We are a start-up that repaints high-rise walls. Our crews still hang in cradles, which is slow and dangerous. We need a facade painting robot: an unmanned cradle that hangs on wire ropes from the roof and sprays latex paint, watched by one operator on the ground. The first units must be on real buildings soon, so motors should be replaceable from stock.

Each end of the cradle gets a working rope and a safety rope, both 8.3 mm and rated at 53 kN, from roof beams we already own. If a working rope fails, or the cradle leans, it must be caught by itself. If the mains fails, the operator must bring it down from the ground. Nothing may touch fresh paint. The spray must also reach window reveals and the undersides of sills. Work is outdoors, in light wind, rain and overspray.

The maker is a machinery builder with its own assembly and electrical shop. Its suppliers cast, forge, mould, print, machine, fold, weld, extrude and coat.

| Need | Target |
|---|---|
| Volume | 30 a year |
| Wall height | 90 m |
| Strip painted per hanging position | at least 4 m wide |
| Spray speed along the wall | at least 0.6 m/s |
| Climbing speed | at least 8 m/min |
| Nozzle to wall | 300 to 500 mm |
| Spray direction | 60° sideways, 40° up and down |
| Paint on board | at least 70 litres |
| Mass without paint | at most 750 kg |
| Size in transport | 3.6 × 1.5 × 2.0 m |
| Lean when caught | at most 10° |
| Descent without mains | at most 15 m/min |
| Supply | 400 V, 32 A five-pole plug, 9.5 kW |
| Protection | IP54 |

---

## What hangs on each rope

I plan for 650 kg dry and 80 litres of paint, 110 kg. Half of 760 kg is 3.7 kN a side. A beam run out to one end and 90 m of hanging supply cable bring the worse side to about 5 kN, an estimate to be tested. The rope then has a factor of 53/5 = 10.6.

A long rope gives almost no sideways stiffness. At 90 m, 7.5 kN × 0.2/90 = 17 N moves the cradle across the whole 200 mm nozzle window. Distance has to be held actively.

## Three choices that set the layout

| Question | Option | Verdict |
|---|---|---|
| 4 m strip, 3.6 m transport | One fixed beam | Loses: 4 m of travel plus carriage and ends exceeds 3.6 m |
| | Two stacked beams, the upper one sliding | Chosen |
| Climbing 90 m | Rope drum | Loses: on a 170 drum, 161 turns × 8.3 = 1.34 m long in one layer |
| | Traction sheave, rope passes through | Chosen: size does not depend on height |
| Wall distance | Wheels on the wall | Lose: they roll in wet paint |
| | Two ducted fans | Chosen |

The frame is a welded box with a rope mast at each end, 1,950 apart. The masts stand at y = 460, near the centre of mass. Tank and hoists sit low, cabinet and pump on the deck, and the beams along the wall side.

## Gripping a greasy rope

The rope wraps 260° round a 170 sheave in a 20° V. With friction of 0.1, the pull ratio is e^(0.1/sin 10° × 4.54) = 13.6. A sprung roller presses the rope in with 1.8 kN near its exit, which adds 1 kN of slack-side grip. Over the 248° before the roller the ratio is 12, so this holds about 12 kN against 5. The V also holds on to the rope, so a peeler in an undercut lifts it out, and a channel leads the tail past the loaded fall.

Each mast hangs from its hoist by a 16 mm load pin. The hoist's lower bolt sits in an upright slot, so the pin alone carries and measures the weight. Pin shear from the weight is 5,000/(2 × 201) = 12 MPa.

## When a rope or the mains fails

The working rope holds back a roller on each lock's arm. If the rope goes slack, a spring swings the arm and a toothed cam wedges the safety rope into a hardened jaw. The cam meets a new rope after 27°, when the roller has moved 42. Over the 860 above the rope guide, that is a lean of about 3°.

Without mains, a safety radio opens the hoist brakes from a 3 Ah battery. A centrifugal governor engages at 1,700 rpm: 1,700/80 × π × 0.17 = 11.3 m/min. Two 30 W brakes and the 40 W computer draw 4.2 A for 8 minutes, about 0.6 Ah. With the other 24 V loads that stay on, a 100 m descent takes an estimated 0.9 Ah.

## A beam that doubles its own stroke

Each stage runs ±1,200 on two size 20 rails. A servo belt pulls the upper beam. A second belt runs round that beam, held to the frame below and to the carriage above, so the gun moves twice as far and twice as fast: ±2,400.

Both beams use one 120 square extrusion with 8 mm walls, 4 in the side recesses. Its second moment is about (120⁴ − 104⁴)/12 = 7.5 × 10⁶ mm⁴, so 120 N of head and hose sags the 1,035 overhang by about 0.1. A riser lets the upper beam pass 11.4 above the lower beam's end stops.

## Aiming the gun

Swivel and tilt use the same housing, strain-wave set, crossed roller bearing and 100 W servo. The bracket between them puts the gun's axis over the swivel axis, so recoil along the gun does not turn the swivel.

| Axis | Needs | Has |
|---|---|---|
| Hoist sheave | 5 kN × 0.085 = 425 N m | 10.2 × 20 × 4 × 0.66 = 539 N m, taken as 535 |
| Hoist brake | 425/80 = 5.3 N m | 16 N m |
| Beam slide | about 100 kg at 1.4 m/s² = 140 N, plus friction | 2.4 × 10 × 0.93/0.0318 = 700 N |
| Swivel, tilt | 20 N × 0.15 = 3 N m | 0.32 × 50 × 0.7 = 11 N m |
| Fans | 17 N for 0.2 m of drift; wind and recoil still to be added | 60 N each, estimated |

## Paint, air and cables

Paint is carried on board, so no paint hose hangs from the cradle. The tank's outlet feeds an airless pump, a filter and the gun. A compressor and 5 litre receiver open the gun through a valve on the carriage.

Two cable chains of radius 100 serve the two stages, with dividers between power, signals and paint. Most other cables leave the cabinet through its floor and follow the frame. Two cleats hold the hanging supply cable.

Bought from stock: motors, reducers, brakes, rails, belts, chains, pump, gun, switchgear and sensors.

## Thirty a year: cut, fold and turn

| Pieces | Material | Process and what it asks |
|---|---|---|
| Frame, masts | S235, mostly 38.1 × 3 tube | Sawn, MIG welded, powder coated; mostly square cuts |
| Hoist plates | S235 | Laser cut; bearing and dowel seats machined in one set-up |
| Sheaves, shafts, gears | 42CrMo4 | Turned, gears hobbed; teeth and rope groove induction hardened |
| Rope guides, cams, jaws | 42CrMo4 | Milled from plate |
| Lock plates; pivot shafts | S355; stainless 420 | Laser cut; turned and ground |
| Beams | 6063-T6 | Extruded, 179 m a year from one die; rail seats milled |
| Saddle, carriage, head | 6061-T6 | Laser cut, milled or turned |
| Ducts, trays, tilt bracket | 5052-H32 | Laser cut, then rolled or bent |
| Cabinet | S235 sheet | Folded and welded |
| Tank, pump cover, fan guards | Stainless 304 | Folded or bent, then welded |
| Filler and its lid | PA12 | Powder printed; curved shape without a mould |

## Building and opening it

1. Weld and coat the frame; fit fairleads and castors.
2. Build hoists and locks on the bench, then bolt them to the masts.
3. Add fans, pump, compressor, cover and the wired cabinet.
4. Slide the tank in from the wall side and close its removable rail.
5. Build the beams and tension their belts, then set them on their bed.
6. Route cables, reeve the ropes and prove the locks.

For service, the pump cover lifts off and, once a lock is out of its mast, its plates slide off their pins. Each belt has a jack bolt.

## Check against the brief

| Target | Verdict |
|---|---|
| 30 a year | Not shown: the processes suit it, but the shop hours per cradle must be worked out |
| 90 m | Met: 100 m of travel |
| 4 m strip | Met: 4.8 m |
| 0.6 m/s | Met: 2 × 0.35 = 0.7 m/s |
| 8 m/min | Met: π × 0.17 × 1,400/80 = 9.3 m/min |
| 300 to 500 mm | To be tested in gusts, once the wind's force is set against the fans' 120 N |
| Fresh paint untouched | Met in still air: the tilt servo passes 300 + 150 − 208 = 242 mm off the wall; gusts as above |
| 60° and 40° | Met: 90°, and 45° less 1.7° of cradle pitch |
| 70 litres | Met: 80 litres |
| 750 kg | To be weighed; about 650 kg expected |
| Transport size | Met with beams centred: 3.22 × 1.33 × 1.72 m |
| 10° lean | To be tested; the cam meets a new rope at about 3°. The further drop and the shock on lock and mast need a sum first |
| 15 m/min | To be tested; the governor should hold about 12 if its drum bears the heat, up to 5 kN × 0.19 m/s = 0.95 kW for 8 minutes: to be calculated |
| 400 V, 9.5 kW | Plug met; power open: motor ratings total 8.7 kW, which leaves 8% for losses and controls, input to be measured. If it is over, hoists and pump must take turns |
| IP54 | To be tested on the finished cabinet; the fan motors, cooled through open holes, need a proven rating or sealed replacements |

One trade-off I accept, and two points that stay open:

- The cradle pitches about 1.7° toward the wall when empty and 1° away when full. The tilt axis corrects the spray.
- Paint reaches the filler opening only at 107 litres, so the tank can be overfilled. The level sensor has to guard the 80. The tank also needs an overflow at that level, 145 above its floor, which isn't in the model yet.
- Descent without mains relies on the worm gears turning backwards under load. That needs proving cold and with new gears. If they lock, the reducers need a steeper worm.

design.py (build123d, millimetres) builds the pieces and their assembly, and ends with product, the parts list, where each made piece names the folder of its shop programs. Its other words: bodies: what moves as one, the first standing still; joins: how the copies of a body hold; joints: a tree, each at 0 in the pose drawn; couples: gears, screws, belts and cables; followers: pushed along until they touch; springs: their two ends; cables: drawn only; order: each copy with the way it comes from, and how far; show: about six seconds of the product at work; stands: false if it is held, hung or bolted down; mounted: what a wall, door or bench holds; in_place: wound, tied or threaded where it sits; carries: the load of its use; yearly: how many are made in a year; spec: the ratings, loads, sizes and flows of such a product; drives: what moves each axis; tools: tool points with their payload; unit: two parts of one bought reducer or screw. Part 1 of 8:

FILE: design.py
"""Facade painting robot: a cradle that climbs two wire ropes and sweeps an airless gun along the wall on a telescopic beam.

x runs along the wall, y toward it from the outer posts, z up from the castors' treads.
"""

import math
from functools import cache

from build123d import *


# ---- Stock
GAUGE_16, GAUGE_14, GAUGE_13, GAUGE_11 = 1.52, 1.9, 2.28, 3.04
PLATE_5, PLATE_6, PLATE_8, PLATE_10, PLATE_13, PLATE_16, PLATE_19 = 4.76, 6.35, 7.94, 9.53, 12.7, 15.88, 19.05
TUBE, LIGHT_TUBE, MAST_W, TUBE_WALL, TUBE_R = 38.1, 31.75, 50.8, 3, 4
CLEAR = {3: 3.4, 4: 4.5, 5: 5.5, 6: 6.6, 8: 9, 10: 11, 12: 13, 16: 16.5}  # clearance holes
PITCH = {3: 0.5, 4: 0.7, 5: 0.8, 6: 1, 8: 1.25, 10: 1.5, 12: 1.75, 16: 2}
LEAD_IN, PRESS, PIN_PRESS, PIN_SLIP, SLIP = 0.5, 0.02, 0.03, 0.03, 0.04  # interference and clearance, on the diameter
EDGE_BREAK = 0.3  # every cut edge of sheet, plate and sections is broken so much, before any coat; left off the solids

# ---- Frame
POST_X, DEPTH, FRAME_TOP = 975, 1000, 870
MID_Y, MAST_Y, MAST_TOP = DEPTH / 2, 460, 1270  # the masts and ropes stand in line with the centre of mass, tank half full
LOW_Z, MID_Z, HIGH_Z, TOP_RAIL_Z = 300, 570, FRAME_TOP - TUBE / 2, 1260
TANK_POST_X, BEAM_POST_Y, CROSS_X, TOP_RAIL_X = 510, 750, 355, 880
DECK_RAIL_Y, BEARER_X, GATE_Z, SLEEVE_D = 400, 330, 610, 15.875
CASTOR_H, CASTOR_WHEEL, CASTOR_TRAIL = 155, 125, 38
FOOT_L, FOOT_W, FOOT_HOLES = 100, 85, (80, 60)  # castor plate 100 x 85
FOOT_TOP = CASTOR_H + PLATE_6
BRACE_ANGLE, BRACE_Y = 39, 10
BRACE_L = (MAST_Y - TUBE / 2 - PLATE_6 - BRACE_Y) / math.cos(math.radians(BRACE_ANGLE))
STAY_ANGLE, STAY_GAP = 17, 20
STAY_L = (MAST_Y - TUBE) / math.cos(math.radians(STAY_ANGLE))
CHEEK_TOP = 1325
CHEEK = [(820, 1238), (880, 1238), (945, 1175), (1005, 1175), (1092, 1280), (1092, CHEEK_TOP), (820, CHEEK_TOP)]
CHEEK_HOLES = [(x, 1303) for x in (842, 880, 918)]
FAIRLEAD_X, FAIRLEAD_Z, FAIRLEAD_D, FAIRLEAD_APART, FAIRLEAD_PLATE = (868, 945), 1343, 30, 39, (80, 37)  # two rollers, 9 apart, on each mast head
BUSH_D, BUSH_HOLE, BUSH_L, WELD_CHAMFER = 22.225, 22.5, 39.2, 1.5
DECK_X, DECK_FRONT, DECK_TOP = 950, -62, FRAME_TOP + GAUGE_11
DECK_DRAINS = [(x, y) for x in (-880, -780) for y in (90, 200, 310)]
WALL_SENSOR_X, WALL_SENSOR_Z, WALL_SENSOR_TAB = 935, 720, 36

# ---- Ropes, 8.3 mm
ROPE, WORK_ROPE_X, SAFETY_ROPE_X = 8.3, 925, 1040
EYE_Z = 3000  # the ropes' eyes, which hang on the site's roof beams, with the cradle near the top of its climb
EYE_L, LIFT_RANGE, PASS_PITCH = 340, 100000, 300

# ---- Hoist: x outward from the sheave's axis, y toward the wall from the rope, z up
SHEAVE_D, SHEAVE_RIM, SHEAVE_W, SHEAVE_BORE, SHEAVE_COLLAR, SHEAVE_HUB = 170, 180, 30, 40, 45, 47  # the keyways cut right through the collars
GROOVE_ANGLE, GROOVE_FLOOR, UNDERCUT_D = 20, 156, 144
SHEAVE_X, SHEAVE_Z = WORK_ROPE_X - SHEAVE_D / 2, 560
MODULE, WHEEL_TEETH, PINION_TEETH, BACKLASH, GEAR_W, GEAR_Y = 3, 72, 18, 0.15, 30, 48
PINION_Z = -MODULE * (WHEEL_TEETH + PINION_TEETH) / 2
WORM_RATIO, WORM_OFFSET, REDUCER_Y, REDUCER_FACE, REDUCER_HUB, REDUCER_BORE = 20, 63, 200, 51.5, 56, 25
REDUCER_PCD, REDUCER_PILOT, REDUCER_TOP, REDUCER_FOOT = 95, 80, 100, 75
MOTOR_PCD, MOTOR_L, BRAKE_PCD, BRAKE_L, GOVERNOR_L = 115, 283, 112, 57.4, 35  # IEC 90L B14
BRAKE_D, BRAKE_SEAL, BRAKE_SEAL_T, BRAKE_YOKE = 128, (2, 32), 2, (34, 46)  # from the brake's flange: the seal spans disc, armature and air gap
JOURNAL, BEARING_OD, BEARING_W = 35, 72, 17  # 6207
CUP_PILOT, CUP_FLANGE, CUP_PCD, CUP_L, CUP_LIP = 82, 112, 97, 20, 62
HOIST_GAP, GEAR_PLATE_Y = 40, 91  # between its plates the hoist has 1.9 of play on the mast, 0.8 on the bushes
HOIST_FACE = HOIST_GAP / 2 + PLATE_8
HOIST_POSTS = [(-122, 78), (35, 135), (-112, -138), (62, -172)]  # the first carries the lever, the second the rope guide, the others the keeper
POST_OD, POST_SEAT, POST_SPIGOT, POST_WASHER, GUIDE_BOLT = 20, 14, 6, 2, (34, 160)
FLANGE_PILOT, FLANGE_SPIGOT, GREASE_POINT = 78, 5, (85, -90)
LOAD_PIN, HOIST_BOLT = (POST_X - SHEAVE_X, 125), (POST_X - SHEAVE_X, -125)
LOAD_HEAD, LOAD_FLAT, PIN_KEEPER, PIN_KEEPER_HOLES = (30, 28), 11, (24, 50), [(-2, -15), (-2, 15)]  # an upright flat in the pin's head sets the way in which it measures
PIN_KEEPER_AT = (LOAD_PIN[0] - LOAD_FLAT - 0.1 - PIN_KEEPER[0] / 2, LOAD_PIN[1])
PIN_KEEPER_BOLTS = [(PIN_KEEPER_AT[0] + x, PIN_KEEPER_AT[1] + z) for x, z in PIN_KEEPER_HOLES]
HOIST_OUTLINE = [(-140, -150), (-60, -192), (90, -192), (162, -150), (162, -100), (106, -80), (106, 80), (162, 100), (162, 150), (100, 178), (-60, 178), (-140, 100)]
BACK_OUTLINE = [(-154, -142), (-60, -192), (90, -192), (162, -150), (162, 150), (100, 178), (-60, 178), (-154, 86)]
GUARD_R, GUARD_Z, GUARD_GASKET, GUARD_GAP = 146, -24, (297, 284, 3), 2.5
ROLLER_D, ROLLER_RIB, ROLLER_HUB, ROLLER_W, ROLLER_PIN, NEEDLE_OD, ROLLER_ANGLE = 36, 6, 22, 12, 10, 14, 112  # HK1012
ROLLER_R = (SHEAVE_D + ROPE + ROLLER_D) / 2
ROLLER = (ROLLER_R * math.cos(math.radians(ROLLER_ANGLE)), ROLLER_R * math.sin(math.radians(ROLLER_ANGLE)))
LEVER_SWING, LEVER_STOP = (-3.3, 1.3), 17  # the roller can sink 4.9 and rise 1.9; a rope worn by 7% sinks 2
LEVER_PIN, LEVER_SEAT = (-75, 112), (-40, 131)
LEVER_BACK = [(-22, LEVER_SEAT[1]), (-70, LEVER_SEAT[1]), (-139, 94), (-139, 62), (-108, 58)]
LEVER_OUTLINE = LEVER_BACK + [(-70, 69), (-55, 81), (-36, 90), (-22, 95)]
PRESS_SPRING, PRESS_WIRE, PRESS_COILS, PRESS_FITTED, PRESS_FREE = 28, 5.5, 6, 54, 67  # presses with 1.8 kN, and with 1.5 on a worn rope
SEAT_T, SEAT_BORE, SEAT_RECESS, ADJUSTER_L = 7, 12.5, 2, 50
GUIDE_R, GUIDE_NOSE, GUIDE_OUT, GUIDE_FOOT, GUIDE_INLET, INLET_TOP = 91, -4, 108, 15, 10, 122
GUIDE_PIN, GUIDE_PIN_L, GUIDE_PINS = 8, 55, [(10, 150), (69, 110)]  # two dowels through both plates locate the guide and take the spring's moment
GUIDE_ROOF, GUIDE_ROOF_T = LEVER_SEAT[1] + PRESS_FREE + SEAT_T, 20
PEELER_R, PEELER_W, PEELER_ARC = 73, 4.8, (50, 110)
PEEL_ANGLE, TAIL_RUN, TAIL_R, TAIL_SLOPE, CHANNEL_W, CHANNEL_FLOOR = 100, 41, 62, 11, 11.5, 4.6  # the tail leaves the groove, runs straight, then bends down and aside
KEEPER_R, KEEPER_ARC, KEEPER_LEG = (91.5, 104), (5, 124), 24  # open between these angles
KEY_L, PINION_KEY_L, WHEEL_KEY, SHEAVE_KEY, PINION_KEY = 36, 63, (10, 8, 5), (12, 8, 5), (8, 7, 4)  # DIN 6885: width, height, depth in the shaft
WHEEL_KEY_Y = 58
METER_HOLES, METER_WHEEL = [(-30, 165), (-2, 165)], (49.1, 215)

# ---- Safety lock: x outward from the arm's pivot, z up
# The cam meets a new rope after 27 degrees of swing, at 3 degrees of tilt, and can close 3.1 further. It wedges at a slope of 0.13
LOCK_X, LOCK_Z, LOCK_SWING, LOCK_CORE = 1005, 1470, 70, 24.7
LOCK_W = LOCK_CORE + 2 * PLATE_6  # 0.7 less than the gap between the mast's cheeks
LOCK_ROPE = SAFETY_ROPE_X - LOCK_X
LOCK_OUTLINE = [(-46, -192), (82, -192), (82, 80), (-46, 80)]
LOCK_BOLTS = [(-20, -167), (62, -167)]
LOCK_SCREWS = [(70, 64), (70, 40), (64, -90), (-22, -90)]
# The window's floor leads the rope's tip into the lower hole; its low roof stops the cam's finger, and the step in its roof the cam's flank
LOCK_WINDOW = [(-36, 14.9), (-36, -28), (-22, -42), (16, -42), (LOCK_ROPE, -61), (63, -33), (63, 27), (48, 36), (7.3, 36), (3, 14.9)]
ROPE_HOLE, ROPE_BUSH = 17.5, (10.5, 18, 16)
ANVIL, ANVIL_GROOVE, ANVIL_T, ANVIL_PIN, JAW_PIN_L, ANVIL_PINS = LOCK_ROPE + ROPE / 2 + 0.35, 9.525, 24.5, 10, 40, [(52, -19), (52, 11)]
JAW_PIN_HOLE = 10.1  # reamed in the plates; the play lets both pins in, and the cam's grip takes it up
ANVIL_OUTLINE = [(ANVIL - 3, -22), (43, -30), (62, -30), (62, 24), (43, 24), (ANVIL - 3, 16)]
CAM_R, CAM_THROW, CAM_ANGLE, CAM_SECTOR, CAM_BOSS, CAM_TAIL, CAM_TAIL_W = 32.7, 4.3, -138, (-92, 8), 14, (-25, 10.6), 8
FLUTE_D, FLUTE_OUT, FLUTE_START, FLUTE_PITCH, FLUTES = 3, 0.7, -18, 6, 11  # between the cam's teeth; start and pitch are in degrees
PIVOT, PIVOT_PLAY, PIVOT_END, PIVOT_END_L, PIVOT_FLAT, PIVOT_TAP, ROLLER_AXLE = 16, 0.1, 12, 4.5, 4.8, 16, 12
PIVOT_BUSH, PIVOT_BUSH_PRESS, PIVOT_FLANGE, PIVOT_SEAL, ARM_GAP = (24, 9), 0.05, (32, 4), (22, 3), 1.5  # diameters and lengths
CAM_KEY, CAM_KEY_L, CAM_KEY_ANGLE = (5, 5, 3), 16, -120  # DIN 6885; the key lies square to the cam's grip, and in line with the arms' flats
LOCK_ROLLER_D, LOCK_ROLLER_RIM, LOCK_ROLLER_W, LOCK_ROLLER_TREAD = 44, 68, 47, 41  # the rope stays on the tread up to 4 degrees of pitch
LOCK_ROLLER = (WORK_ROPE_X + ROPE / 2 + LOCK_ROLLER_D / 2 + 0.2 - LOCK_X, 105)
ARM_IN, ARM_WASHER = LOCK_W / 2 + PIVOT_FLANGE[1] + ARM_GAP, (18, 1.6)
PLUNGER_X, PLUNGER_D, PLUNGER_L, PLUNGER_FLOOR, PLUNGER_COLLAR, PLUNGER_TRAVEL, PLUG = -26, 12, 48, 3, (13.8, 3), 20, 16
PLUNGER_Z = CAM_TAIL[1] + CAM_TAIL_W / 2
PLUNGER_STOP, PLUG_CORE = PLUNGER_Z + PLUNGER_L - PLUNGER_COLLAR[1] - PLUNGER_TRAVEL, PLUG - PITCH[PLUG]
LOCK_SPRING, LOCK_WIRE, LOCK_COILS, LOCK_FITTED, LOCK_FREE = 9.2, 1.2, 24, 46, 78  # presses with 55 N, and with 34 when the cam meets the rope
SWITCH_HOLES, FINAL_HOLES = [(60, 98), (60, 138)], [(14, 98), (14, 138)]
# Both top limits trip after 15 degrees. The final one does so 42 after the working one, which stops the climb in 27, and its lever can then give 27 more
SWITCH_PIVOT, SWITCH_LEAN, SWITCH_ROLLER, SWITCH_LEVER, FINAL_LEVER, LIMIT_PLATE = 154, 20, 17, 90, 38, 170
CLIMB = EYE_Z - EYE_L - LOCK_Z - SWITCH_PIVOT - SWITCH_LEVER * math.cos(math.radians(SWITCH_LEAN)) - SWITCH_ROLLER / 2

# ---- Fans
FAN_X, FAN_Z, DUCT_D, DUCT_FRONT, DUCT_L = 1320, 540, 556, -10, 230
RIM_D, RIM_PCD, SPOKES, SPOKE_W, SPOKE_START, GUARD_HUB = 582, 569, 6, 7, 30, 50
WIRE, WIRE_START, WIRE_PITCH, WIRE_TURNS = 2, 30, 12, 20  # slots of 10, 90 from the blades (ISO 13857)
STRUT, STRUT_Y, STRUT_PAST, STRUT_BOSS, RIB_W = 31.75, 197, 25, (15.875, 18), 28
FAN_FACE = POST_X + LIGHT_TUBE / 2 + PLATE_10
STRUT_L = FAN_X + STRUT_PAST - FAN_FACE - PLATE_13
FAN_BOLTS, FAN_MOTOR_BOLTS, FAN_MOTOR_D, FAN_MOTOR_L, PROP_D, PROP_HUB = (60, 90), 41, 70, 42, 533, 12
FAN_MOTOR_Y = STRUT_Y - STRUT / 2 - PLATE_6

# ---- Beams: y from their common middle plane
BEAM_Y, BEAM, BEAM_WALL, BEAM_RECESS, BEAM_RIB = 875, 120, 8, (4, 56), 44
BED_L, BED_W, BED_H = 2780, 101.6, 50.8
BED_BOLTS = [(x, y) for x in (-1300, -700, -150, 150, 700, 1300) for y in (-35, 35)]
FIXED_L, MOVING_L, STROKE = 2880, 3100, 1200  # each stage runs STROKE to either side
RAIL_L, RAIL_Y, RAIL_H, RAIL_PITCH, RAIL_SEAT, BLOCK_H, BLOCK_HOLES = 2820, 45, 17.5, 60, 9, 30, (36, 32)  # profile rail 20
RAIL_SCREWS = [(k * RAIL_PITCH, y) for k in range(-23, 24) for y in (-RAIL_Y, RAIL_Y)]
RAIL_W, RAIL_ROOM = 20, 0.6  # a rail is pushed against its slot's flank on the wall side while its screws are tightened; the other flank stands clear
RAIL_PAD, RAIL_PAD_H, RAIL_SLOT = (31, 58), 2.5, (RAIL_L + 20, RAIL_W + RAIL_ROOM)  # both slots of a beam are milled in one set-up
RAIL_SLOTS = [(0, y - RAIL_ROOM / 2) for y in (-RAIL_Y, RAIL_Y)]
FIXED_Z = FRAME_TOP + BED_H + BEAM / 2
SADDLE_Z = FIXED_Z + BEAM / 2 + BLOCK_H
RISER_T = PLATE_10  # the moving beam's ends pass 11.4 above the fixed beam's stops
MOVING_Z = SADDLE_Z + PLATE_16 + RISER_T + BEAM / 2
CARRIAGE_Z = MOVING_Z + BEAM / 2 + BLOCK_H
SADDLE_L, SADDLE_BLOCKS, CARRIAGE_L, CARRIAGE_BLOCKS, SLIDE_W = 410, 165, 200, 60, 134
SADDLE_BOLTS = [(x, y) for x in (-90, 0, 90) for y in (-18, 18)]
CAP_HOLES, BUFFER_L, STOP_SIZE, STOP_BOLTS, SENSOR_BACK = 104, 15, (20, 46, 44), 28, 45
BUFFER_Z, STOP_SINK = 35, 7
FIXED_STOP, MOVING_STOP = (STROKE + length / 2 + BUFFER_L + STOP_SIZE[0] / 2 for length in (SADDLE_L, CARRIAGE_L))
PULLEY_D, PULLEY_PITCH_D, BELT_W, BELT_T, BELT_Y = 62.52, 63.66, 25, 1.7, 96  # HTD 5M, 40 teeth; the belt without its teeth
FIXED_PULLEY_X, MOVING_PULLEY_X, SIDE_BOLTS = 1375, 1480, 100
IDLER_W, IDLER_FLANGE, IDLER_AXLE, IDLER_BEARING, IDLER_BEARING_W, IDLER_PLATE = 31, 70, 15, 32, 9, PLATE_10  # 6002
IDLER_SLOT, WASHER_T, IDLER_SPAN, IDLER_HIGH = (12, 7), 2, (-61, 25), 2 * BEAM_RIB + 24  # from an idler's axis, x runs toward the beam's middle
IDLER_SCREWS = [(x, s * BEAM_RIB) for x in (IDLER_SPAN[0] + 18, IDLER_SPAN[1] - 18) for s in (-1, 1)]
JACK_W, JACK_T, JACK_L = 20, PLATE_13, 40  # a bolt in this bar pushes the idler's plate outward, until each run of the belt carries 1.1 kN
JACK_X = IDLER_SPAN[1] + IDLER_SLOT[0] / 2 + 1 + JACK_W / 2
JACK_BOLTS = [(JACK_X, s * BEAM_RIB) for s in (-1, 1)]
BELT_BACK, IDLER_OUT = PULLEY_D / 2 + BELT_T, BELT_Y + IDLER_W / 2 - BEAM / 2
JAW, JAW_HOLES, BELT_BLOCK_BOLTS = (100, 52), (55, 38), 30
JAW_PITCH, JAW_GROOVE, JAW_DEPTH = 5, 3.175, 2.2  # HTD 5M
JAW_GROOVES = JAW[0] // JAW_PITCH  # from end to end: ten teeth of each end of a belt
BELT_BLOCK_H = BLOCK_H + BEAM / 2 - BELT_BACK
ANCHOR_TOP = MOVING_Z - BELT_BACK
SPACER_L, SPACER_D = 60, 12.7
PLANET_RATIO, PLANET_L, PLANET_PCD, PLANET_PILOT, SERVO_PCD, SERVO_L = 10, 95, 70, 60, 90, 150
DRIVE_FACE = BEAM / 2 + SPACER_L + PLATE_10
CHAIN_W, CHAIN_SIDE, CHAIN_EARS, EAR_T, CHAIN_DIVIDERS = 66, 4, 80, 4, (-9, 12)
CHAIN_LANES = dict(swivel=-24.3, tilt=-14.7, signals=-4.3, air=2.2, switches=7.9, paint=21)  # the dividers part power, signals and paint
LOW_CHAIN = dict(high=35, bow=100, bow_links=5, below=40, above=1)
TOP_CHAIN = dict(high=45, bow=100, bow_links=5, below=44, above=3)
LOW_CHAIN_Y, TOP_CHAIN_Y, LOW_BOW_X, TOP_BOW_X, CHAIN_POST_L = -220, -112, -20, 255, 45  # the bows, from saddle and carriage
LOW_TRAY_Z = SADDLE_Z + PLATE_16 + CHAIN_POST_L - 2 * LOW_CHAIN["bow"]
TOP_TRAY_Z = CARRIAGE_Z + PLATE_16 + SPACER_L - 2 * TOP_CHAIN["bow"]
LOW_TRAY, TOP_TRAY, TRAY_SCREWS, TRAY_SLOT_PITCH = (-1300, 1300), (-1300, 1550), (-610, 0, 610), 86  # each tray comes in two lengths
TRAY_EDGE, LOW_LIP, TOP_LIP = CHAIN_EARS / 2 + 16, 30, 16
CHAIN_GUIDES, CHAIN_GUIDE, CHAIN_GUIDE_LEAN, CHAIN_GUIDE_SCREWS = (-325, 325), (36, 130), 25, [(-9, 10), (9, 10)]  # on each length of the low tray

# ---- Head: a joint's sizes run along its axis from the servo's flange
HEAD_Y, TILT_ABOVE, TIP = 185, 72, 150
WAVE_RATIO, SPLINE_Z, SPLINE_W, SPLINE_D, SPLINE_PCD, CUP_END, CUP_BOSS_PCD = 50, 25, 6.5, 60, 54, 46.4, 19  # strain wave set 17
JOINT_D, JOINT_FLANGE, JOINT_FLANGE_T, JOINT_PCD, JOINT_TOP, JOINT_BORE = 72, 92, 8, 82, 54, 46
RING_W, RING_D, RING_BORE, RING_PCD, RING_INNER_PCD = 12, 70, 20, 57, 28  # crossed roller bearing 20 x 70 x 12
CUP_BOSS_T, RING_SINK = 3.6, 3.3
WAVE_HUB, WAVE_FOOT, SHAFT_FLAT, GRUB_Z, GRUB_L = 18.8, 5.5, 3.5, 9, 5  # the wave generator's set screw bears on the flat of the servo's shaft
ADAPTER_D, KEY_HOLE, KEY_HOLE_TAP = JOINT_D - 1, 4.2, 8
BOSS_D, BOSS_T, HEAD_SERVO_PCD, HEAD_SERVO_PILOT, HEAD_SERVO_L = 38, 5, 46, 30, 105
JOINT_SEAT, JOINT_FACE = JOINT_TOP - JOINT_FLANGE_T, JOINT_TOP + RING_W + BOSS_T
GUN_D, CLAMP_H, CLAMP_L, CLAMP_GAP, CLAMP_BOLTS, CLAMP_Y = 38, 25, 62, 0.5, 50, 30
CRADLE = (64, 90)
TILT_LEG = CLAMP_H + PLATE_6 + JOINT_FACE - JOINT_SEAT
JUNCTION_X, VALVE, RANGEFINDER_Z = -55, (50, -45), 52  # the valve's tube rises 235 from the swivel's axis, outside the tilt servo's sweep of 208
BOX_SCREWS = [(x + s * 36, y) for x, y in ((JUNCTION_X, 0), VALVE) for s in (-1, 1)]

# ---- Tank
TANK_X, TANK_FRONT, TANK_BACK, TANK_FLOOR, TANK_TOP, LID_SKIRT = 480, 25, 605, 430, 770, 14  # lifted 13, the lid draws out to the front under the cables
TANK_Y = (TANK_FRONT + TANK_BACK) / 2
SOCKET_THREAD, PIPE_PITCH, SOCKET_L, SOCKET_D = 33.25, 2.309, 22, 44  # G 1
SUCTION_HOSE, SUCTION_Z, LEG_HOLE = 33, 372, 60  # bore 25
TANK_BOLTS_Y, OUTLET, LEVEL_SENSOR, RETURN_HOLE, LATCH_X, LATCH_Z = (85, 545), (-60, 150), (-120, 65), (-430, 200), 385, 690
TANK_RIB, TANK_RIB_Z = (2 * TANK_X - 10, 20), 515
FILLER_Z, FILLER_H, FILLER_TOP, FILLER_FOOT, FILLER_WALL, FILLER_WINDOW = 622, 125, (120, 115), (45, 40), 3, (60, 30)
FILLER_FLANGE = [(-70, -2), (70, -2), (140, 108), (140, FILLER_H), (-140, FILLER_H), (-140, 108)]
FILLER_GASKET, FILLER_GAP = 2, 1.6  # squeezed by a fifth
FILLER_BOLTS = [(-68, 12), (68, 12), (-108, 75), (108, 75)]
FILLER_LID_T, LID_SCREWS, LID_LUG, INSERT = 6, [(-128, -17), (128, -17)], (22, 26, 12), (6, 7)

# ---- Pump and its cover
COVER_X, COVER_Y, COVER_TOP, NOTCH = (-682, -52), (-60, 290), 1435, (190, 1105)  # it lifts past the roof with 10 to spare
COVER_FOOT, GRIP, GRIP_SCREWS = 26, (116, 34), 132
GRIPS, SIDE_GRIP = [(-360, 1168), (-146, 1362)], (125, 1300)
HAND_HOLE, HAND_HOLE_AT = (120, 220), (-605, 1010)  # to the priming valve and the filter
COVER_SCREWS = [(-570, 305), (-300, 305), (-698, 50), (-698, 240)]
STAND_X, STAND_Y, STAND_L, STAND_W, STAND_H, STAND_FOOT, STAND_SHELF = -380, 150, 180, 170, 275, 50, 60
PUMP_FEET, STAND_BOLTS, PUMP_CYLINDER, PUMP_AXIS = (130, 90), (130, 240), -150, 135
GRILLE_SLOT, GRILLE_PITCH, GRILLE_COUNT = (8, 100), (12, 106), (17, 2)  # 267 cm2 before the motor's fan cowl of 206
COMPRESSOR, COMPRESSOR_FEET, FILTER, FILTER_FEET = (-165, 140), (100, 160), (-620, 150), 56
RECEIVER, RECEIVER_D, RECEIVER_Z, RECEIVER_FEET = (32, 325), 140, (70, 450), (85, 85)  # 5 litres, behind the cabinet
AIR_PORT_Z, RECEIVER_INLET, RECEIVER_OUTLET, AIR_HOLE = 199, (88, 225), (-24, 0, RECEIVER_Z[1] + 14), (-85, 350)  # the inlet by its radius and angle
HOSE_HOLES = [(-620, 48), (-530, 262), (-268, 60), AIR_HOLE, (440, 330)]
HOSE_HOLE, SUCTION_HOLE, SMALL_HOLE, SUCTION_AT = 36, 50, 16, (STAND_X + PUMP_CYLINDER, STAND_Y)
RESISTORS, RESISTOR, RESISTOR_HOLES = [(250, 330), (630, 330)], (235, 60, 30), 250

# ---- Cabinet
CABINET_W, CABINET_Y, CABINET_TOP = 945, (-42, 240), 1472
CABINET_FLOOR = DECK_TOP + GAUGE_13
CABINET_BOLTS = [(x, y) for x in (40, 880) for y in (50, 170)]
ROOF_X, ROOF_Y, ROOF_SKIRT = (-40, 980), (-105, 340), 22
OPENING_X, OPENING_Z = (40, 860), (912, 1418)
GASKET_X, GASKET_Z, GASKET_W, GASKET_T, GASKET_GAP = (15, 872), (900, 1430), 10, 10, 7.3  # hollow: the shut door squeezes it by 27% with 110 N
DOOR_X, DOOR_Z, DOOR_FACE, DOOR_SKIRT = (10, 900), (884, 1446), CABINET_Y[0] - GASKET_GAP - GAUGE_16, 8
DOOR_TUBE, DOOR_TUBE_WALL, DOOR_RAIL_X, DOOR_RAILS, DOOR_STILES = 19.05, 2, (46, 845), (930, 1400), (102, 835)  # a frame inside the door keeps it flat on its gasket
PANEL_X, PANEL_Z, PANEL, PANEL_DEPTH, BUTTON_HOLE = 480, 1155, (360, 145), 24, 22.5
BUTTONS = [(-145 + 44 * k, z) for z in (32, -36) for k in range(6)]
STOP_BUTTON, DOOR_LOCK, TONGUE_DEPTH = (135, 0), (72, 1160), CABINET_Y[0] + GAUGE_11 - DOOR_FACE
HINGE_X, HINGE_Y, HINGE_Z, HINGE_HOLES, HINGE_REACH = 903, DOOR_FACE - 6, (978, 1330), 64, 17
HINGE_SCREWS, LEAF_SCREWS = ([(x, z + s * HINGE_HOLES / 2) for z in HINGE_Z for s in (-1, 1)] for x in (HINGE_X + HINGE_REACH, HINGE_X - HINGE_REACH - 3))
BACKPLATE_X, BACKPLATE_Z, BACKPLATE_Y, BACKPLATE_T = (48, 852), (920, 1410), 215, PLATE_5
BACKPLATE_POSTS = [(x, z) for x in (62, 838) for z in (934, 1290)]
DIN_L, DIN_X, DIN_Z, DIN_SCREWS, END_CLAMP = 810, 450, (1352, 975), (-350, 0, 350), 5  # DIN rail 35 x 7.5
DIN_ROWS = [(47, [("End clamp", END_CLAMP), ("Residual current breaker", 72), ("Phase monitor", 22.5), *[("Breaker", 54)] * 4, *[("Small breaker", 18)] * 3, *[("Contactor", 45)] * 2, ("Pump starter", 45),
                  ("Safety relay", 22.5), ("Stop receiver", 22.5), ("Wireless bridge", 40), *[("Fan breaker", 18)] * 2, *[("Branch protector", 12.5)] * 2, ("Backup battery", 90), ("Control supply", 60), ("End clamp", END_CLAMP)]),
            (46, [("End clamp", END_CLAMP), ("Brake relays", 18), ("Output relays", 30), *[("Terminal strip", 240)] * 3, ("Output relays", 30), ("End clamp", END_CLAMP)])]  # left edge, widths
UNIT_Z = 1165
UNITS = {"left inverter": (110, 180), "right inverter": (215, 180), "traverse": (305, 170), "swivel": (372, 160), "tilt": (432, 160),
         "computer": (500, 170), "fan supply": (590, 200), "left fan": (675, 100), "right fan": (725, 100)}  # x, height
BOARD, BOARD_HOLES, BOARD_AT, BOARD_STAND = (160, 80), (150, 70), (805, 1165), 10
ENTRY_Y, ENTRY_X, ENTRY_SLOT = 110, 455, (730, 40)
ENTRY_SCREWS = [(ENTRY_X + s * 378, ENTRY_Y) for s in (-1, 1)]
SIDE_CABLES = (5, 9, 6, 5, 5, 5, 5, 9)
ENTRY_CABLES = (*SIDE_CABLES, 9, 7, 5, 5, 4, 4, 8, 8, 6, 7, 7, 7, 7, 5, *SIDE_CABLES)  # diameters, from the left
ENTRY_HOLES = [107 + 24 * k for k in range(len(ENTRY_CABLES))]
SUPPLY_CABLE, CLEAT_OUT, EARTH_LUG = 18, 18, (24, 0, 7)
INLET, INLET_HOLES, VENT, VENT_HOLES, OUTLET_VENT = (25, 1225), (60, 80), (140, 1075), 105, (140, 1385)
ISOLATOR, ISOLATOR_HOLES, ANTENNA = (150, 1345), (132, 76), (30, 1390)  # on the right wall
ANEMOMETER, LAMP = (125, 100), (905, 5)

# ---- Grease nipple, DIN 71412 A
GREASE_NIPPLE_D = 6  # thread, major diameter
GREASE_NIPPLE_DEEP = 5.5  # length of the thread
GREASE_NIPPLE_AF = 7  # hexagon, across flats
GREASE_NIPPLE_BODY = 3  # height of the hexagon
GREASE_NIPPLE_ANGLE = 0  # the head's lean from the thread's axis
GREASE_NIPPLE_Z = 3  # height at which the head's axis leaves the thread's
GREASE_NIPPLE_OUT = 0  # along the head's axis to its foot
GREASE_NIPPLE_HEAD = 6.5  # diameter of the head's bead, which the coupler grips


# ---- Shared features
ON = (Align.CENTER, Align.CENTER, Align.MIN)
UNDER = (Align.CENTER, Align.CENTER, Align.MAX)
UP, DOWN, RIGHT, LEFT, BACK, FRONT = Rot(0, 0, 0), Rot(180, 0, 0), Rot(0, 90, 0), Rot(0, -90, 0), Rot(-90, 0, 0), Rot(90, 0, 0)  # where a piece's z points


def grid(along, across, x=0, y=0):
    return [(x + i * along / 2, y + k * across / 2) for i in (-1, 1) for k in (-1, 1)]


def polar(radius, angle):
    return radius * math.cos(math.radians(angle)), radius * math.sin(math.radians(angle))


def ring(pcd, count, start=0):
    return [polar(pcd / 2, start + 360 * k / count) for k in range(count)]


def middle(span):
    return (span[0] + span[1]) / 2


def extent(span):
    return span[1] - span[0]


def outline(points, radius=0):
    """A sketch of straight sides with rounded corners."""
    with BuildSketch(mode=Mode.PRIVATE) as shape:
        area = sum(a[0] * b[1] - a[1] * b[0] for a, b in zip(points, points[1:] + points[:1]))
        Polygon(*(points if area > 0 else points[::-1]), align=None)
        if radius:
            fillet(shape.vertices(), radius)
    return shape.sketch


def folded(points, thickness, radius=None):
    """The section of a bent sheet: one face runs through the points, the metal lies to their left, the inner radius is one thickness unless given."""
    points = [Vector(*p) for p in points]
    ways = [(b - a).normalized() for a, b in zip(points, points[1:])]
    lefts = [Vector(-w.Y, w.X) for w in ways]
    shifts = [lefts[0], *((a + b) / (1 + a.dot(b)) for a, b in zip(lefts, lefts[1:])), lefts[-1]]
    others = [p + s * thickness for p, s in zip(points, shifts)]
    with BuildSketch(mode=Mode.PRIVATE) as section:
        Polygon(*points, *others[::-1], align=None)
        for k in range(1, len(points) - 1):
            inner, outer = (others[k], points[k]) if ways[k - 1].cross(ways[k]).Z > 0 else (points[k], others[k])
            for corner, more in ((inner, 0), (outer, thickness)):
                fillet(section.vertices().sort_by_distance(corner)[0], (radius or thickness) + more)
    return section.sketch


def pan(length, width, depth, thickness):
    """Adds a sheet pan with four flanges up from z = 0, by its outer sizes."""
    for plane, span, run in ((Plane.XZ, length, width), (Plane.YZ, width, length)):
        section = folded([(-span / 2, depth), (-span / 2, 0), (span / 2, 0), (span / 2, depth)], thickness)
        extrude(plane * section, run / 2 - 3 * thickness, both=True)
    Box(length - 6 * thickness, width - 6 * thickness, thickness, align=ON)


def turned(profile):
    """Adds the body that a half section (radius, z) sweeps about z."""
    revolve(Plane.XZ * outline(profile), Axis.Z)


def sleeve(outer, bore, low, high, edge=LEAD_IN):
    """The half section of a ring with chamfered edges."""
    r, b = outer / 2, bore / 2
    return [(b + edge, low), (r - edge, low), (r, low + edge), (r, high - edge), (r - edge, high), (b + edge, high), (b, high - edge), (b, low + edge)]


def holes(diameter, points, plane=Plane.XY, depth=None):
    """Holes at points of a plane: right through, or so deep below it."""
    with Locations(*[plane.location * Pos(*p) for p in points]):
        Cylinder(diameter / 2, depth or 2 * MOVING_L, align=UNDER if depth else Align.CENTER, mode=Mode.SUBTRACT)


def window(size, points, radius, plane=Plane.XY, depth=100):
    """Rounded rectangular openings at points of a plane, so deep to either side of it."""
    with BuildSketch(plane, mode=Mode.PRIVATE) as openings:
        with Locations(*points):
            RectangleRounded(*size, radius)
    extrude(openings.sketch, depth, both=True, mode=Mode.SUBTRACT)


def box_section(width, height, length, start=None, end=None, wall=TUBE_WALL):
    """Adds a length of rectangular tube along z, centred; or from z = 0 with its ends mitred by these angles."""
    with BuildSketch(mode=Mode.PRIVATE) as section:
        RectangleRounded(width, height, TUBE_R)
        RectangleRounded(width - 2 * wall, height - 2 * wall, TUBE_R - wall, mode=Mode.SUBTRACT)
    extrude(section.sketch, length / 2 if start is None else 2 * length, both=True)
    if start is not None:
        split(bisect_by=Plane(Rot(0, -start, 0)), keep=Keep.TOP)
        split(bisect_by=Plane(Pos(0, 0, length) * Rot(0, -end, 0)), keep=Keep.BOTTOM)


def block(size, at=(0, 0, 0), radius=0, mode=Mode.ADD):
    """Adds a block that stands on a point, with rounded upright edges."""
    with BuildSketch(Plane(origin=at), mode=Mode.PRIVATE) as foot:
        RectangleRounded(size[0], size[1], radius) if radius else Rectangle(size[0], size[1])
    extrude(foot.sketch, size[2], mode=mode)


def rod(diameter, length, at=(0, 0, 0), turn=UP, mode=Mode.ADD):
    """Adds a cylinder from a point."""
    with Locations(Pos(*at) * turn):
        Cylinder(diameter / 2, length, align=ON, mode=mode)


def hexagon(flats, length, at=(0, 0, 0), turn=UP, mode=Mode.ADD):
    with BuildSketch(Plane(Pos(*at) * turn), mode=Mode.PRIVATE) as face:
        RegularPolygon(flats / 2, 6, major_radius=False)
    extrude(face.sketch, length, mode=mode)


def key_seat(key, diameter, z, length=KEY_L, sides=(1,)):
    """Cuts a round-ended seat into a shaft's +x side (1) or its -x side (-1)."""
    for side in sides:
        with BuildSketch(Plane.YZ.offset(side * (diameter / 2 - key[2])), mode=Mode.PRIVATE) as seat:
            with Locations((0, z)):
                SlotOverall(length, key[0], rotation=90)
        extrude(seat.sketch, side * diameter, mode=Mode.SUBTRACT)


def keyway_top(key, bore):
    return bore / 2 + key[1] - key[2] + 0.3


def keyway(key, bore):
    """Cuts a keyway right through a hub's +x side."""
    Box(keyway_top(key, bore), key[0], 400, align=(Align.MIN, Align.CENTER, Align.CENTER), mode=Mode.SUBTRACT)


def two_keyways(key, bore):
    Box(2 * keyway_top(key, bore), key[0], 400, mode=Mode.SUBTRACT)


def gear_teeth(teeth):
    """The outline of an involute spur gear, 20 degrees, with a tooth on +x."""
    pitch, pressure = MODULE * teeth / 2, math.radians(20)
    base, root, tip = pitch * math.cos(pressure), pitch - 1.25 * MODULE, pitch + MODULE
    involute = lambda a: math.tan(a) - a
    half = lambda r: math.degrees((math.pi * MODULE / 2 - BACKLASH) / (2 * pitch) + involute(pressure) - involute(math.acos(min(base / r, 1))))
    radii = [max(root, base) + (tip - max(root, base)) * f for f in (0, 0.4, 1)]
    with BuildLine(mode=Mode.PRIVATE) as tooth:
        for side in (-1, 1):
            ThreePointArc(*[polar(r, side * half(r)) for r in radii])
            if base > root:
                Line(polar(root, side * half(root)), polar(base, side * half(base)))
        ThreePointArc(polar(tip, -half(tip)), (tip, 0), polar(tip, half(tip)))
        ThreePointArc(polar(root, half(root)), polar(root, 180 / teeth), polar(root, 360 / teeth - half(root)))
    return Face(Wire([edge.rotate(Axis.Z, 360 * k / teeth) for k in range(teeth) for edge in tooth.edges()]))


def plain_tube(length, side=TUBE, wall=TUBE_WALL):
    with BuildPart() as tube:
        box_section(side, side, length, wall=wall)
    return tube.part


def plain_sleeve(outer, bore, length):
    with BuildPart() as piece:
        turned(sleeve(outer, bore, 0, length))
    return piece.part


# ---- Frame
def make_corner_post():
    return plain_tube(FRAME_TOP - FOOT_TOP)


def make_long_rail():
    return plain_tube(2 * POST_X - TUBE)


def make_end_rail():
    return plain_tube(MAST_Y - TUBE)


def make_rear_end_rail():
    return plain_tube(DEPTH - MAST_Y - TUBE)


def make_top_rail():
    return plain_tube(2 * TOP_RAIL_X)


def make_bearer():
    return plain_tube(DEPTH - DECK_RAIL_Y - TUBE)


def make_anchor_post():
    return plain_tube(ANCHOR_TOP - PLATE_10 - FRAME_TOP)


def make_short_post():
    return plain_tube(HIGH_Z - LOW_Z - TUBE, LIGHT_TUBE)


def make_tank_rail():
    return plain_tube(2 * TANK_POST_X - LIGHT_TUBE, LIGHT_TUBE)


def make_side_rail():
    return plain_tube(DEPTH - LIGHT_TUBE, LIGHT_TUBE)


def sleeved_holes(points, side):
    """Bolt holes through a light tube, opened for a sleeve on the front (1) or the back (-1)."""
    holes(CLEAR[8], points, Plane.XZ)
    holes(16.5, points, Plane.XZ.offset(side * LIGHT_TUBE / 2 + 5), 10)


def make_gate_post():
    with BuildPart() as post:
        box_section(LIGHT_TUBE, LIGHT_TUBE, HIGH_Z - LOW_Z - TUBE)
        sleeved_holes([(0, GATE_Z - middle((LOW_Z, HIGH_Z)))], 1)
    return post.part


def make_gate_rail():  # comes off to let the tank in
    with BuildPart() as rail:
        box_section(LIGHT_TUBE, LIGHT_TUBE, 2 * TANK_POST_X + LIGHT_TUBE)
        sleeved_holes([(0, -TANK_POST_X), (0, TANK_POST_X)], -1)
    return rail.part


def make_crush_sleeve():  # carries the bolt's pull past the tube's outer wall
    return plain_sleeve(SLEEVE_D, CLEAR[8], LIGHT_TUBE - TUBE_WALL + 1)


def make_cross_member():
    with BuildPart() as member:
        box_section(TUBE, TUBE, DEPTH - TUBE)
        holes(CLEAR[8], [(0, y - MID_Y) for y in TANK_BOLTS_Y], Plane.XZ)
        holes(14.5, [(0, y - MID_Y) for y in TANK_BOLTS_Y], Plane.XZ.offset(5 - TUBE / 2), 10)  # the screws' heads pass the lower wall
    return member.part


def make_mast():
    centre = middle((LOW_Z - TUBE / 2, MAST_TOP))
    with BuildPart() as mast:
        box_section(MAST_W, TUBE, MAST_TOP - LOW_Z + TUBE / 2)
        holes(BUSH_HOLE, [(0, SHEAVE_Z + z - centre) for _, z in (LOAD_PIN, HOIST_BOLT)], Plane.XZ)
    return mast.part


def mast_bush(bore):
    """Its welds lie in the chamfers; its faces stand proud of the mast."""
    r, b = BUSH_D / 2, bore / 2
    with BuildPart() as bush:
        turned([(b + LEAD_IN, 0), (r - WELD_CHAMFER, 0), (r, WELD_CHAMFER), (r, BUSH_L - WELD_CHAMFER), (r - WELD_CHAMFER, BUSH_L), (b + LEAD_IN, BUSH_L), (b, BUSH_L - LEAD_IN), (b, LEAD_IN)])
    return bush.part


def make_pin_bush():
    return mast_bush(CLEAR[16])


def make_bolt_bush():
    return mast_bush(CLEAR[12])


def make_brace():
    with BuildPart() as brace:
        box_section(LIGHT_TUBE, LIGHT_TUBE, BRACE_L, BRACE_ANGLE - 90, BRACE_ANGLE)
    return brace.part


def make_fan_stay():
    with BuildPart() as stay:
        box_section(LIGHT_TUBE, LIGHT_TUBE, STAY_L, STAY_ANGLE, STAY_ANGLE)
    return stay.part


def make_beam_bed():
    with BuildPart() as bed:
        box_section(BED_H, BED_W, BED_L)
        holes(CLEAR[6], [(y, x) for x, y in BED_BOLTS], Plane.YZ)
        holes(13, [(y, x) for x, y in BED_BOLTS], Plane.YZ.offset(BED_H / 2), 10)  # the screws' heads pass the lower wall
    return bed.part


def make_bed_cap():
    with BuildPart() as cap:
        block((BED_H, BED_W, GAUGE_11), radius=TUBE_R)
        holes(4, [(0, 0)])  # vent for welding
    return cap.part


def make_post_cap():
    with BuildPart() as cap:
        block((TUBE, TUBE, GAUGE_11), radius=TUBE_R)
    return cap.part


def make_foot_plate():
    with BuildPart() as plate:
        block((FOOT_L, FOOT_W, PLATE_6), radius=8)
        holes(CLEAR[8], grid(*FOOT_HOLES))
        holes(8.5, [(0, 0)])  # drains the post
    return plate.part


def make_mast_cheek():
    with BuildPart() as cheek:
        extrude(outline(CHEEK, 8), PLATE_6 / 2, both=True)
        holes(CLEAR[12], [(LOCK_X + x, LOCK_Z + z) for x, z in LOCK_BOLTS])
        holes(18, CHEEK_HOLES)
    return cheek.part


def make_fairlead_plate():  # a pair carries the rollers that guide a working rope well above the centre of mass, so that the cradle can't roll over
    with BuildPart() as plate:
        block((*FAIRLEAD_PLATE, PLATE_6), (0, CHEEK_TOP - FAIRLEAD_Z + FAIRLEAD_PLATE[1] / 2, 0), 4)
        holes(CLEAR[6], [(s * FAIRLEAD_APART / 2, 0) for s in (-1, 1)])
    return plate.part


def make_sensor_tab():  # carries a rangefinder on a rear post
    with BuildPart() as tab:
        block((WALL_SENSOR_TAB, TUBE, GAUGE_11), (POST_X - TUBE / 2 - WALL_SENSOR_X - WALL_SENSOR_TAB / 2, 0, -GAUGE_11), 2)
        holes(CLEAR[3], [(0, -12), (0, 12)])
    return tab.part


def make_fan_plate():
    with BuildPart() as plate:
        extrude(outline([(-135, -55), (135, -55), (105, 55), (-105, 55)], 8), PLATE_10)
        holes(CLEAR[10], grid(FAN_BOLTS[1], FAN_BOLTS[0]))
        holes(SMALL_HOLE, [(0, 0)])
    return plate.part


def make_anchor_plate():  # holds the lower run of the reach belt
    with BuildPart() as plate:
        reach = DEPTH - BEAM_Y - BELT_Y + TUBE / 2
        extrude(outline([(-JAW[0] / 2, -JAW[1] / 2), (JAW[0] / 2, -JAW[1] / 2), (JAW[0] / 2, reach), (-JAW[0] / 2, reach)], 4), PLATE_10)
        holes(5, grid(*JAW_HOLES))
    return plate.part


def resistor_screws():
    return [(x + s * RESISTOR_HOLES / 2, y) for x, y in RESISTORS for s in (-1, 1)]


def make_deck():
    with BuildPart() as deck:
        back = DECK_RAIL_Y + TUBE / 2
        extrude(outline([(-DECK_X, DECK_FRONT), (DECK_X, DECK_FRONT), (DECK_X, back), (-DECK_X, back)], 6), GAUGE_11)
        holes(CLEAR[8], CABINET_BOLTS + grid(*STAND_BOLTS, STAND_X, STAND_Y))
        holes(CLEAR[6], grid(*COMPRESSOR_FEET, *COMPRESSOR) + [(FILTER[0], FILTER[1] + s * FILTER_FEET / 2) for s in (-1, 1)])
        holes(CLEAR[6], COVER_SCREWS + grid(*RECEIVER_FEET, *RECEIVER))
        holes(CLEAR[5], resistor_screws())
        holes(HOSE_HOLE, HOSE_HOLES)
        holes(SUCTION_HOLE, [SUCTION_AT])
        holes(44, DECK_DRAINS)
        window((ENTRY_SLOT[0] + 50, ENTRY_SLOT[1] + 10), [(ENTRY_X, ENTRY_Y)], 6)
    return deck.part


# ---- Hoist
def hoist_plate(shape):
    """Adds a side plate with the holes that both have."""
    extrude(outline(shape, 12), PLATE_8 / 2, both=True)
    holes(CUP_PILOT, [(0, 0)])
    holes(6, ring(CUP_PCD, 4, 45))
    holes(CLEAR[10], [GUIDE_BOLT])
    holes(CLEAR[16], [LOAD_PIN])
    with BuildSketch(mode=Mode.PRIVATE) as slot:  # so that the load pin alone takes the weight
        with Locations(HOIST_BOLT):
            SlotCenterToCenter(4, CLEAR[12], rotation=90)
    extrude(slot.sketch, PLATE_8, both=True, mode=Mode.SUBTRACT)
    holes(5, METER_HOLES)


def make_hoist_plate():
    pivot = Vector(*HOIST_POSTS[0])
    with BuildPart() as plate:
        hoist_plate(HOIST_OUTLINE)
        holes(CLEAR[10], HOIST_POSTS)
        holes(GUIDE_PIN + PIN_SLIP, GUIDE_PINS)
        holes(6, PIN_KEEPER_BOLTS)
        holes(LEVER_STOP, [pivot + (Vector(*ROLLER) - pivot).rotate(Axis.Z, middle(LEVER_SWING))])  # limits the lever's swing
    return plate.part


def make_hoist_back_plate():  # closes the gear case; the seats of its posts and dowels are reamed in one set-up with the cup's
    with BuildPart() as plate:
        hoist_plate(BACK_OUTLINE)
        holes(POST_SEAT, HOIST_POSTS)
        holes(GUIDE_PIN - PIN_PRESS, GUIDE_PINS)
    return plate.part


def make_pin_keeper():  # its edge lies in the load pin's slot
    with BuildPart() as keeper:
        block((*PIN_KEEPER, PLATE_5), radius=3)
        holes(CLEAR[6], PIN_KEEPER_HOLES)
    return keeper.part


def make_gear_plate():  # its posts' seats and the flange's, cut in one set-up, fix the gears' centres to 0.1
    with BuildPart() as plate:
        with BuildSketch():
            with Locations((0, GUARD_Z)):
                Circle(GUARD_R + 6)
            with Locations(*HOIST_POSTS):
                Circle(POST_OD)
            with Locations((0, PINION_Z)):
                Circle(CUP_FLANGE / 2 + 2)
        extrude(amount=PLATE_8 / 2, both=True)
        holes(POST_SEAT, HOIST_POSTS)
        holes(FLANGE_PILOT, [(0, PINION_Z)])
        holes(6, [GREASE_POINT])
        holes(CLEAR[8], [(x, PINION_Z + z) for x, z in ring(REDUCER_PCD, 4)])
    return plate.part


def make_gear_guard():
    with BuildPart() as guard:
        with BuildSketch():
            Circle(GUARD_R)
            Circle(GUARD_R - GAUGE_16, mode=Mode.SUBTRACT)
        extrude(amount=GEAR_PLATE_Y - HOIST_FACE - GUARD_GAP)
    return guard.part


def make_guard_gasket():  # keeps the grease in the gear case
    outer, inner, thick = GUARD_GASKET
    with BuildPart() as gasket:
        rod(outer, thick)
        holes(inner, [(0, 0)])
    return gasket.part


@cache
def make_bearing_cup():
    r, seat, lip = (CUP_PILOT - SLIP) / 2, (BEARING_OD - PRESS) / 2, CUP_LIP / 2
    with BuildPart() as cup:
        turned([(seat + LEAD_IN, 0), (r - LEAD_IN, 0), (r, LEAD_IN), (r, PLATE_8), (CUP_FLANGE / 2, PLATE_8), (CUP_FLANGE / 2, CUP_L - 1), (CUP_FLANGE / 2 - 1, CUP_L),
                (lip, CUP_L), (lip, BEARING_W), (seat, BEARING_W), (seat, LEAD_IN)])
        holes(CLEAR[6], ring(CUP_PCD, 4, 45))
    return cup.part


def groove_half(diameter):
    """Half the width of the sheave's V."""
    flank = math.radians(GROOVE_ANGLE / 2)
    return ROPE / 2 / math.cos(flank) + (diameter - SHEAVE_D) / 2 * math.tan(flank)

def make_sheave():
    r, hub, half, side = SHEAVE_RIM / 2, SHEAVE_COLLAR / 2, SHEAVE_W / 2, HOIST_GAP / 2
    with BuildPart() as sheave:
        turned([(SHEAVE_BORE / 2, -side), (hub, -side), (hub, -half), (r - 1, -half), (r, 1 - half), (r, half - 1), (r - 1, half), (hub, half), (hub, side),
                (SHEAVE_BORE / 2 + LEAD_IN, side), (SHEAVE_BORE / 2, side - LEAD_IN)])
        with BuildSketch(Plane.XZ):  # the rope wedges in this V; the peeler runs in the undercut below it
            flank = [(UNDERCUT_D / 2, groove_half(GROOVE_FLOOR)), *[(d / 2, groove_half(d)) for d in (GROOVE_FLOOR, SHEAVE_RIM)]]
            Polygon(*[(x, -z) for x, z in flank], *flank[::-1], align=None)
        revolve(axis=Axis.Z, mode=Mode.SUBTRACT)
        two_keyways(SHEAVE_KEY, SHEAVE_BORE)
    return sheave.part


def make_sheave_shaft():
    j, s, w = (JOURNAL + PRESS) / 2, (SHEAVE_BORE - SLIP) / 2, (JOURNAL - SLIP) / 2
    side, end = HOIST_GAP / 2, GEAR_Y + GEAR_W - 0.5
    with BuildPart() as shaft:
        turned([(0, -side - BEARING_W), (j - 1, -side - BEARING_W), (j, 1 - side - BEARING_W), (j, -side), (s, -side), (s, side - LEAD_IN), (s - LEAD_IN, side), (j, side),
                (j, side + BEARING_W - 1), (w, side + BEARING_W - 0.5), (w, end - 1), (w - 1, end), (0, end)])
        key_seat(SHEAVE_KEY, SHEAVE_BORE, 0, sides=(1, -1))
        key_seat(WHEEL_KEY, JOURNAL, WHEEL_KEY_Y, sides=(1, -1))
        holes(10, [(0, 0)], Plane.XY.offset(end), 22)
    return shaft.part
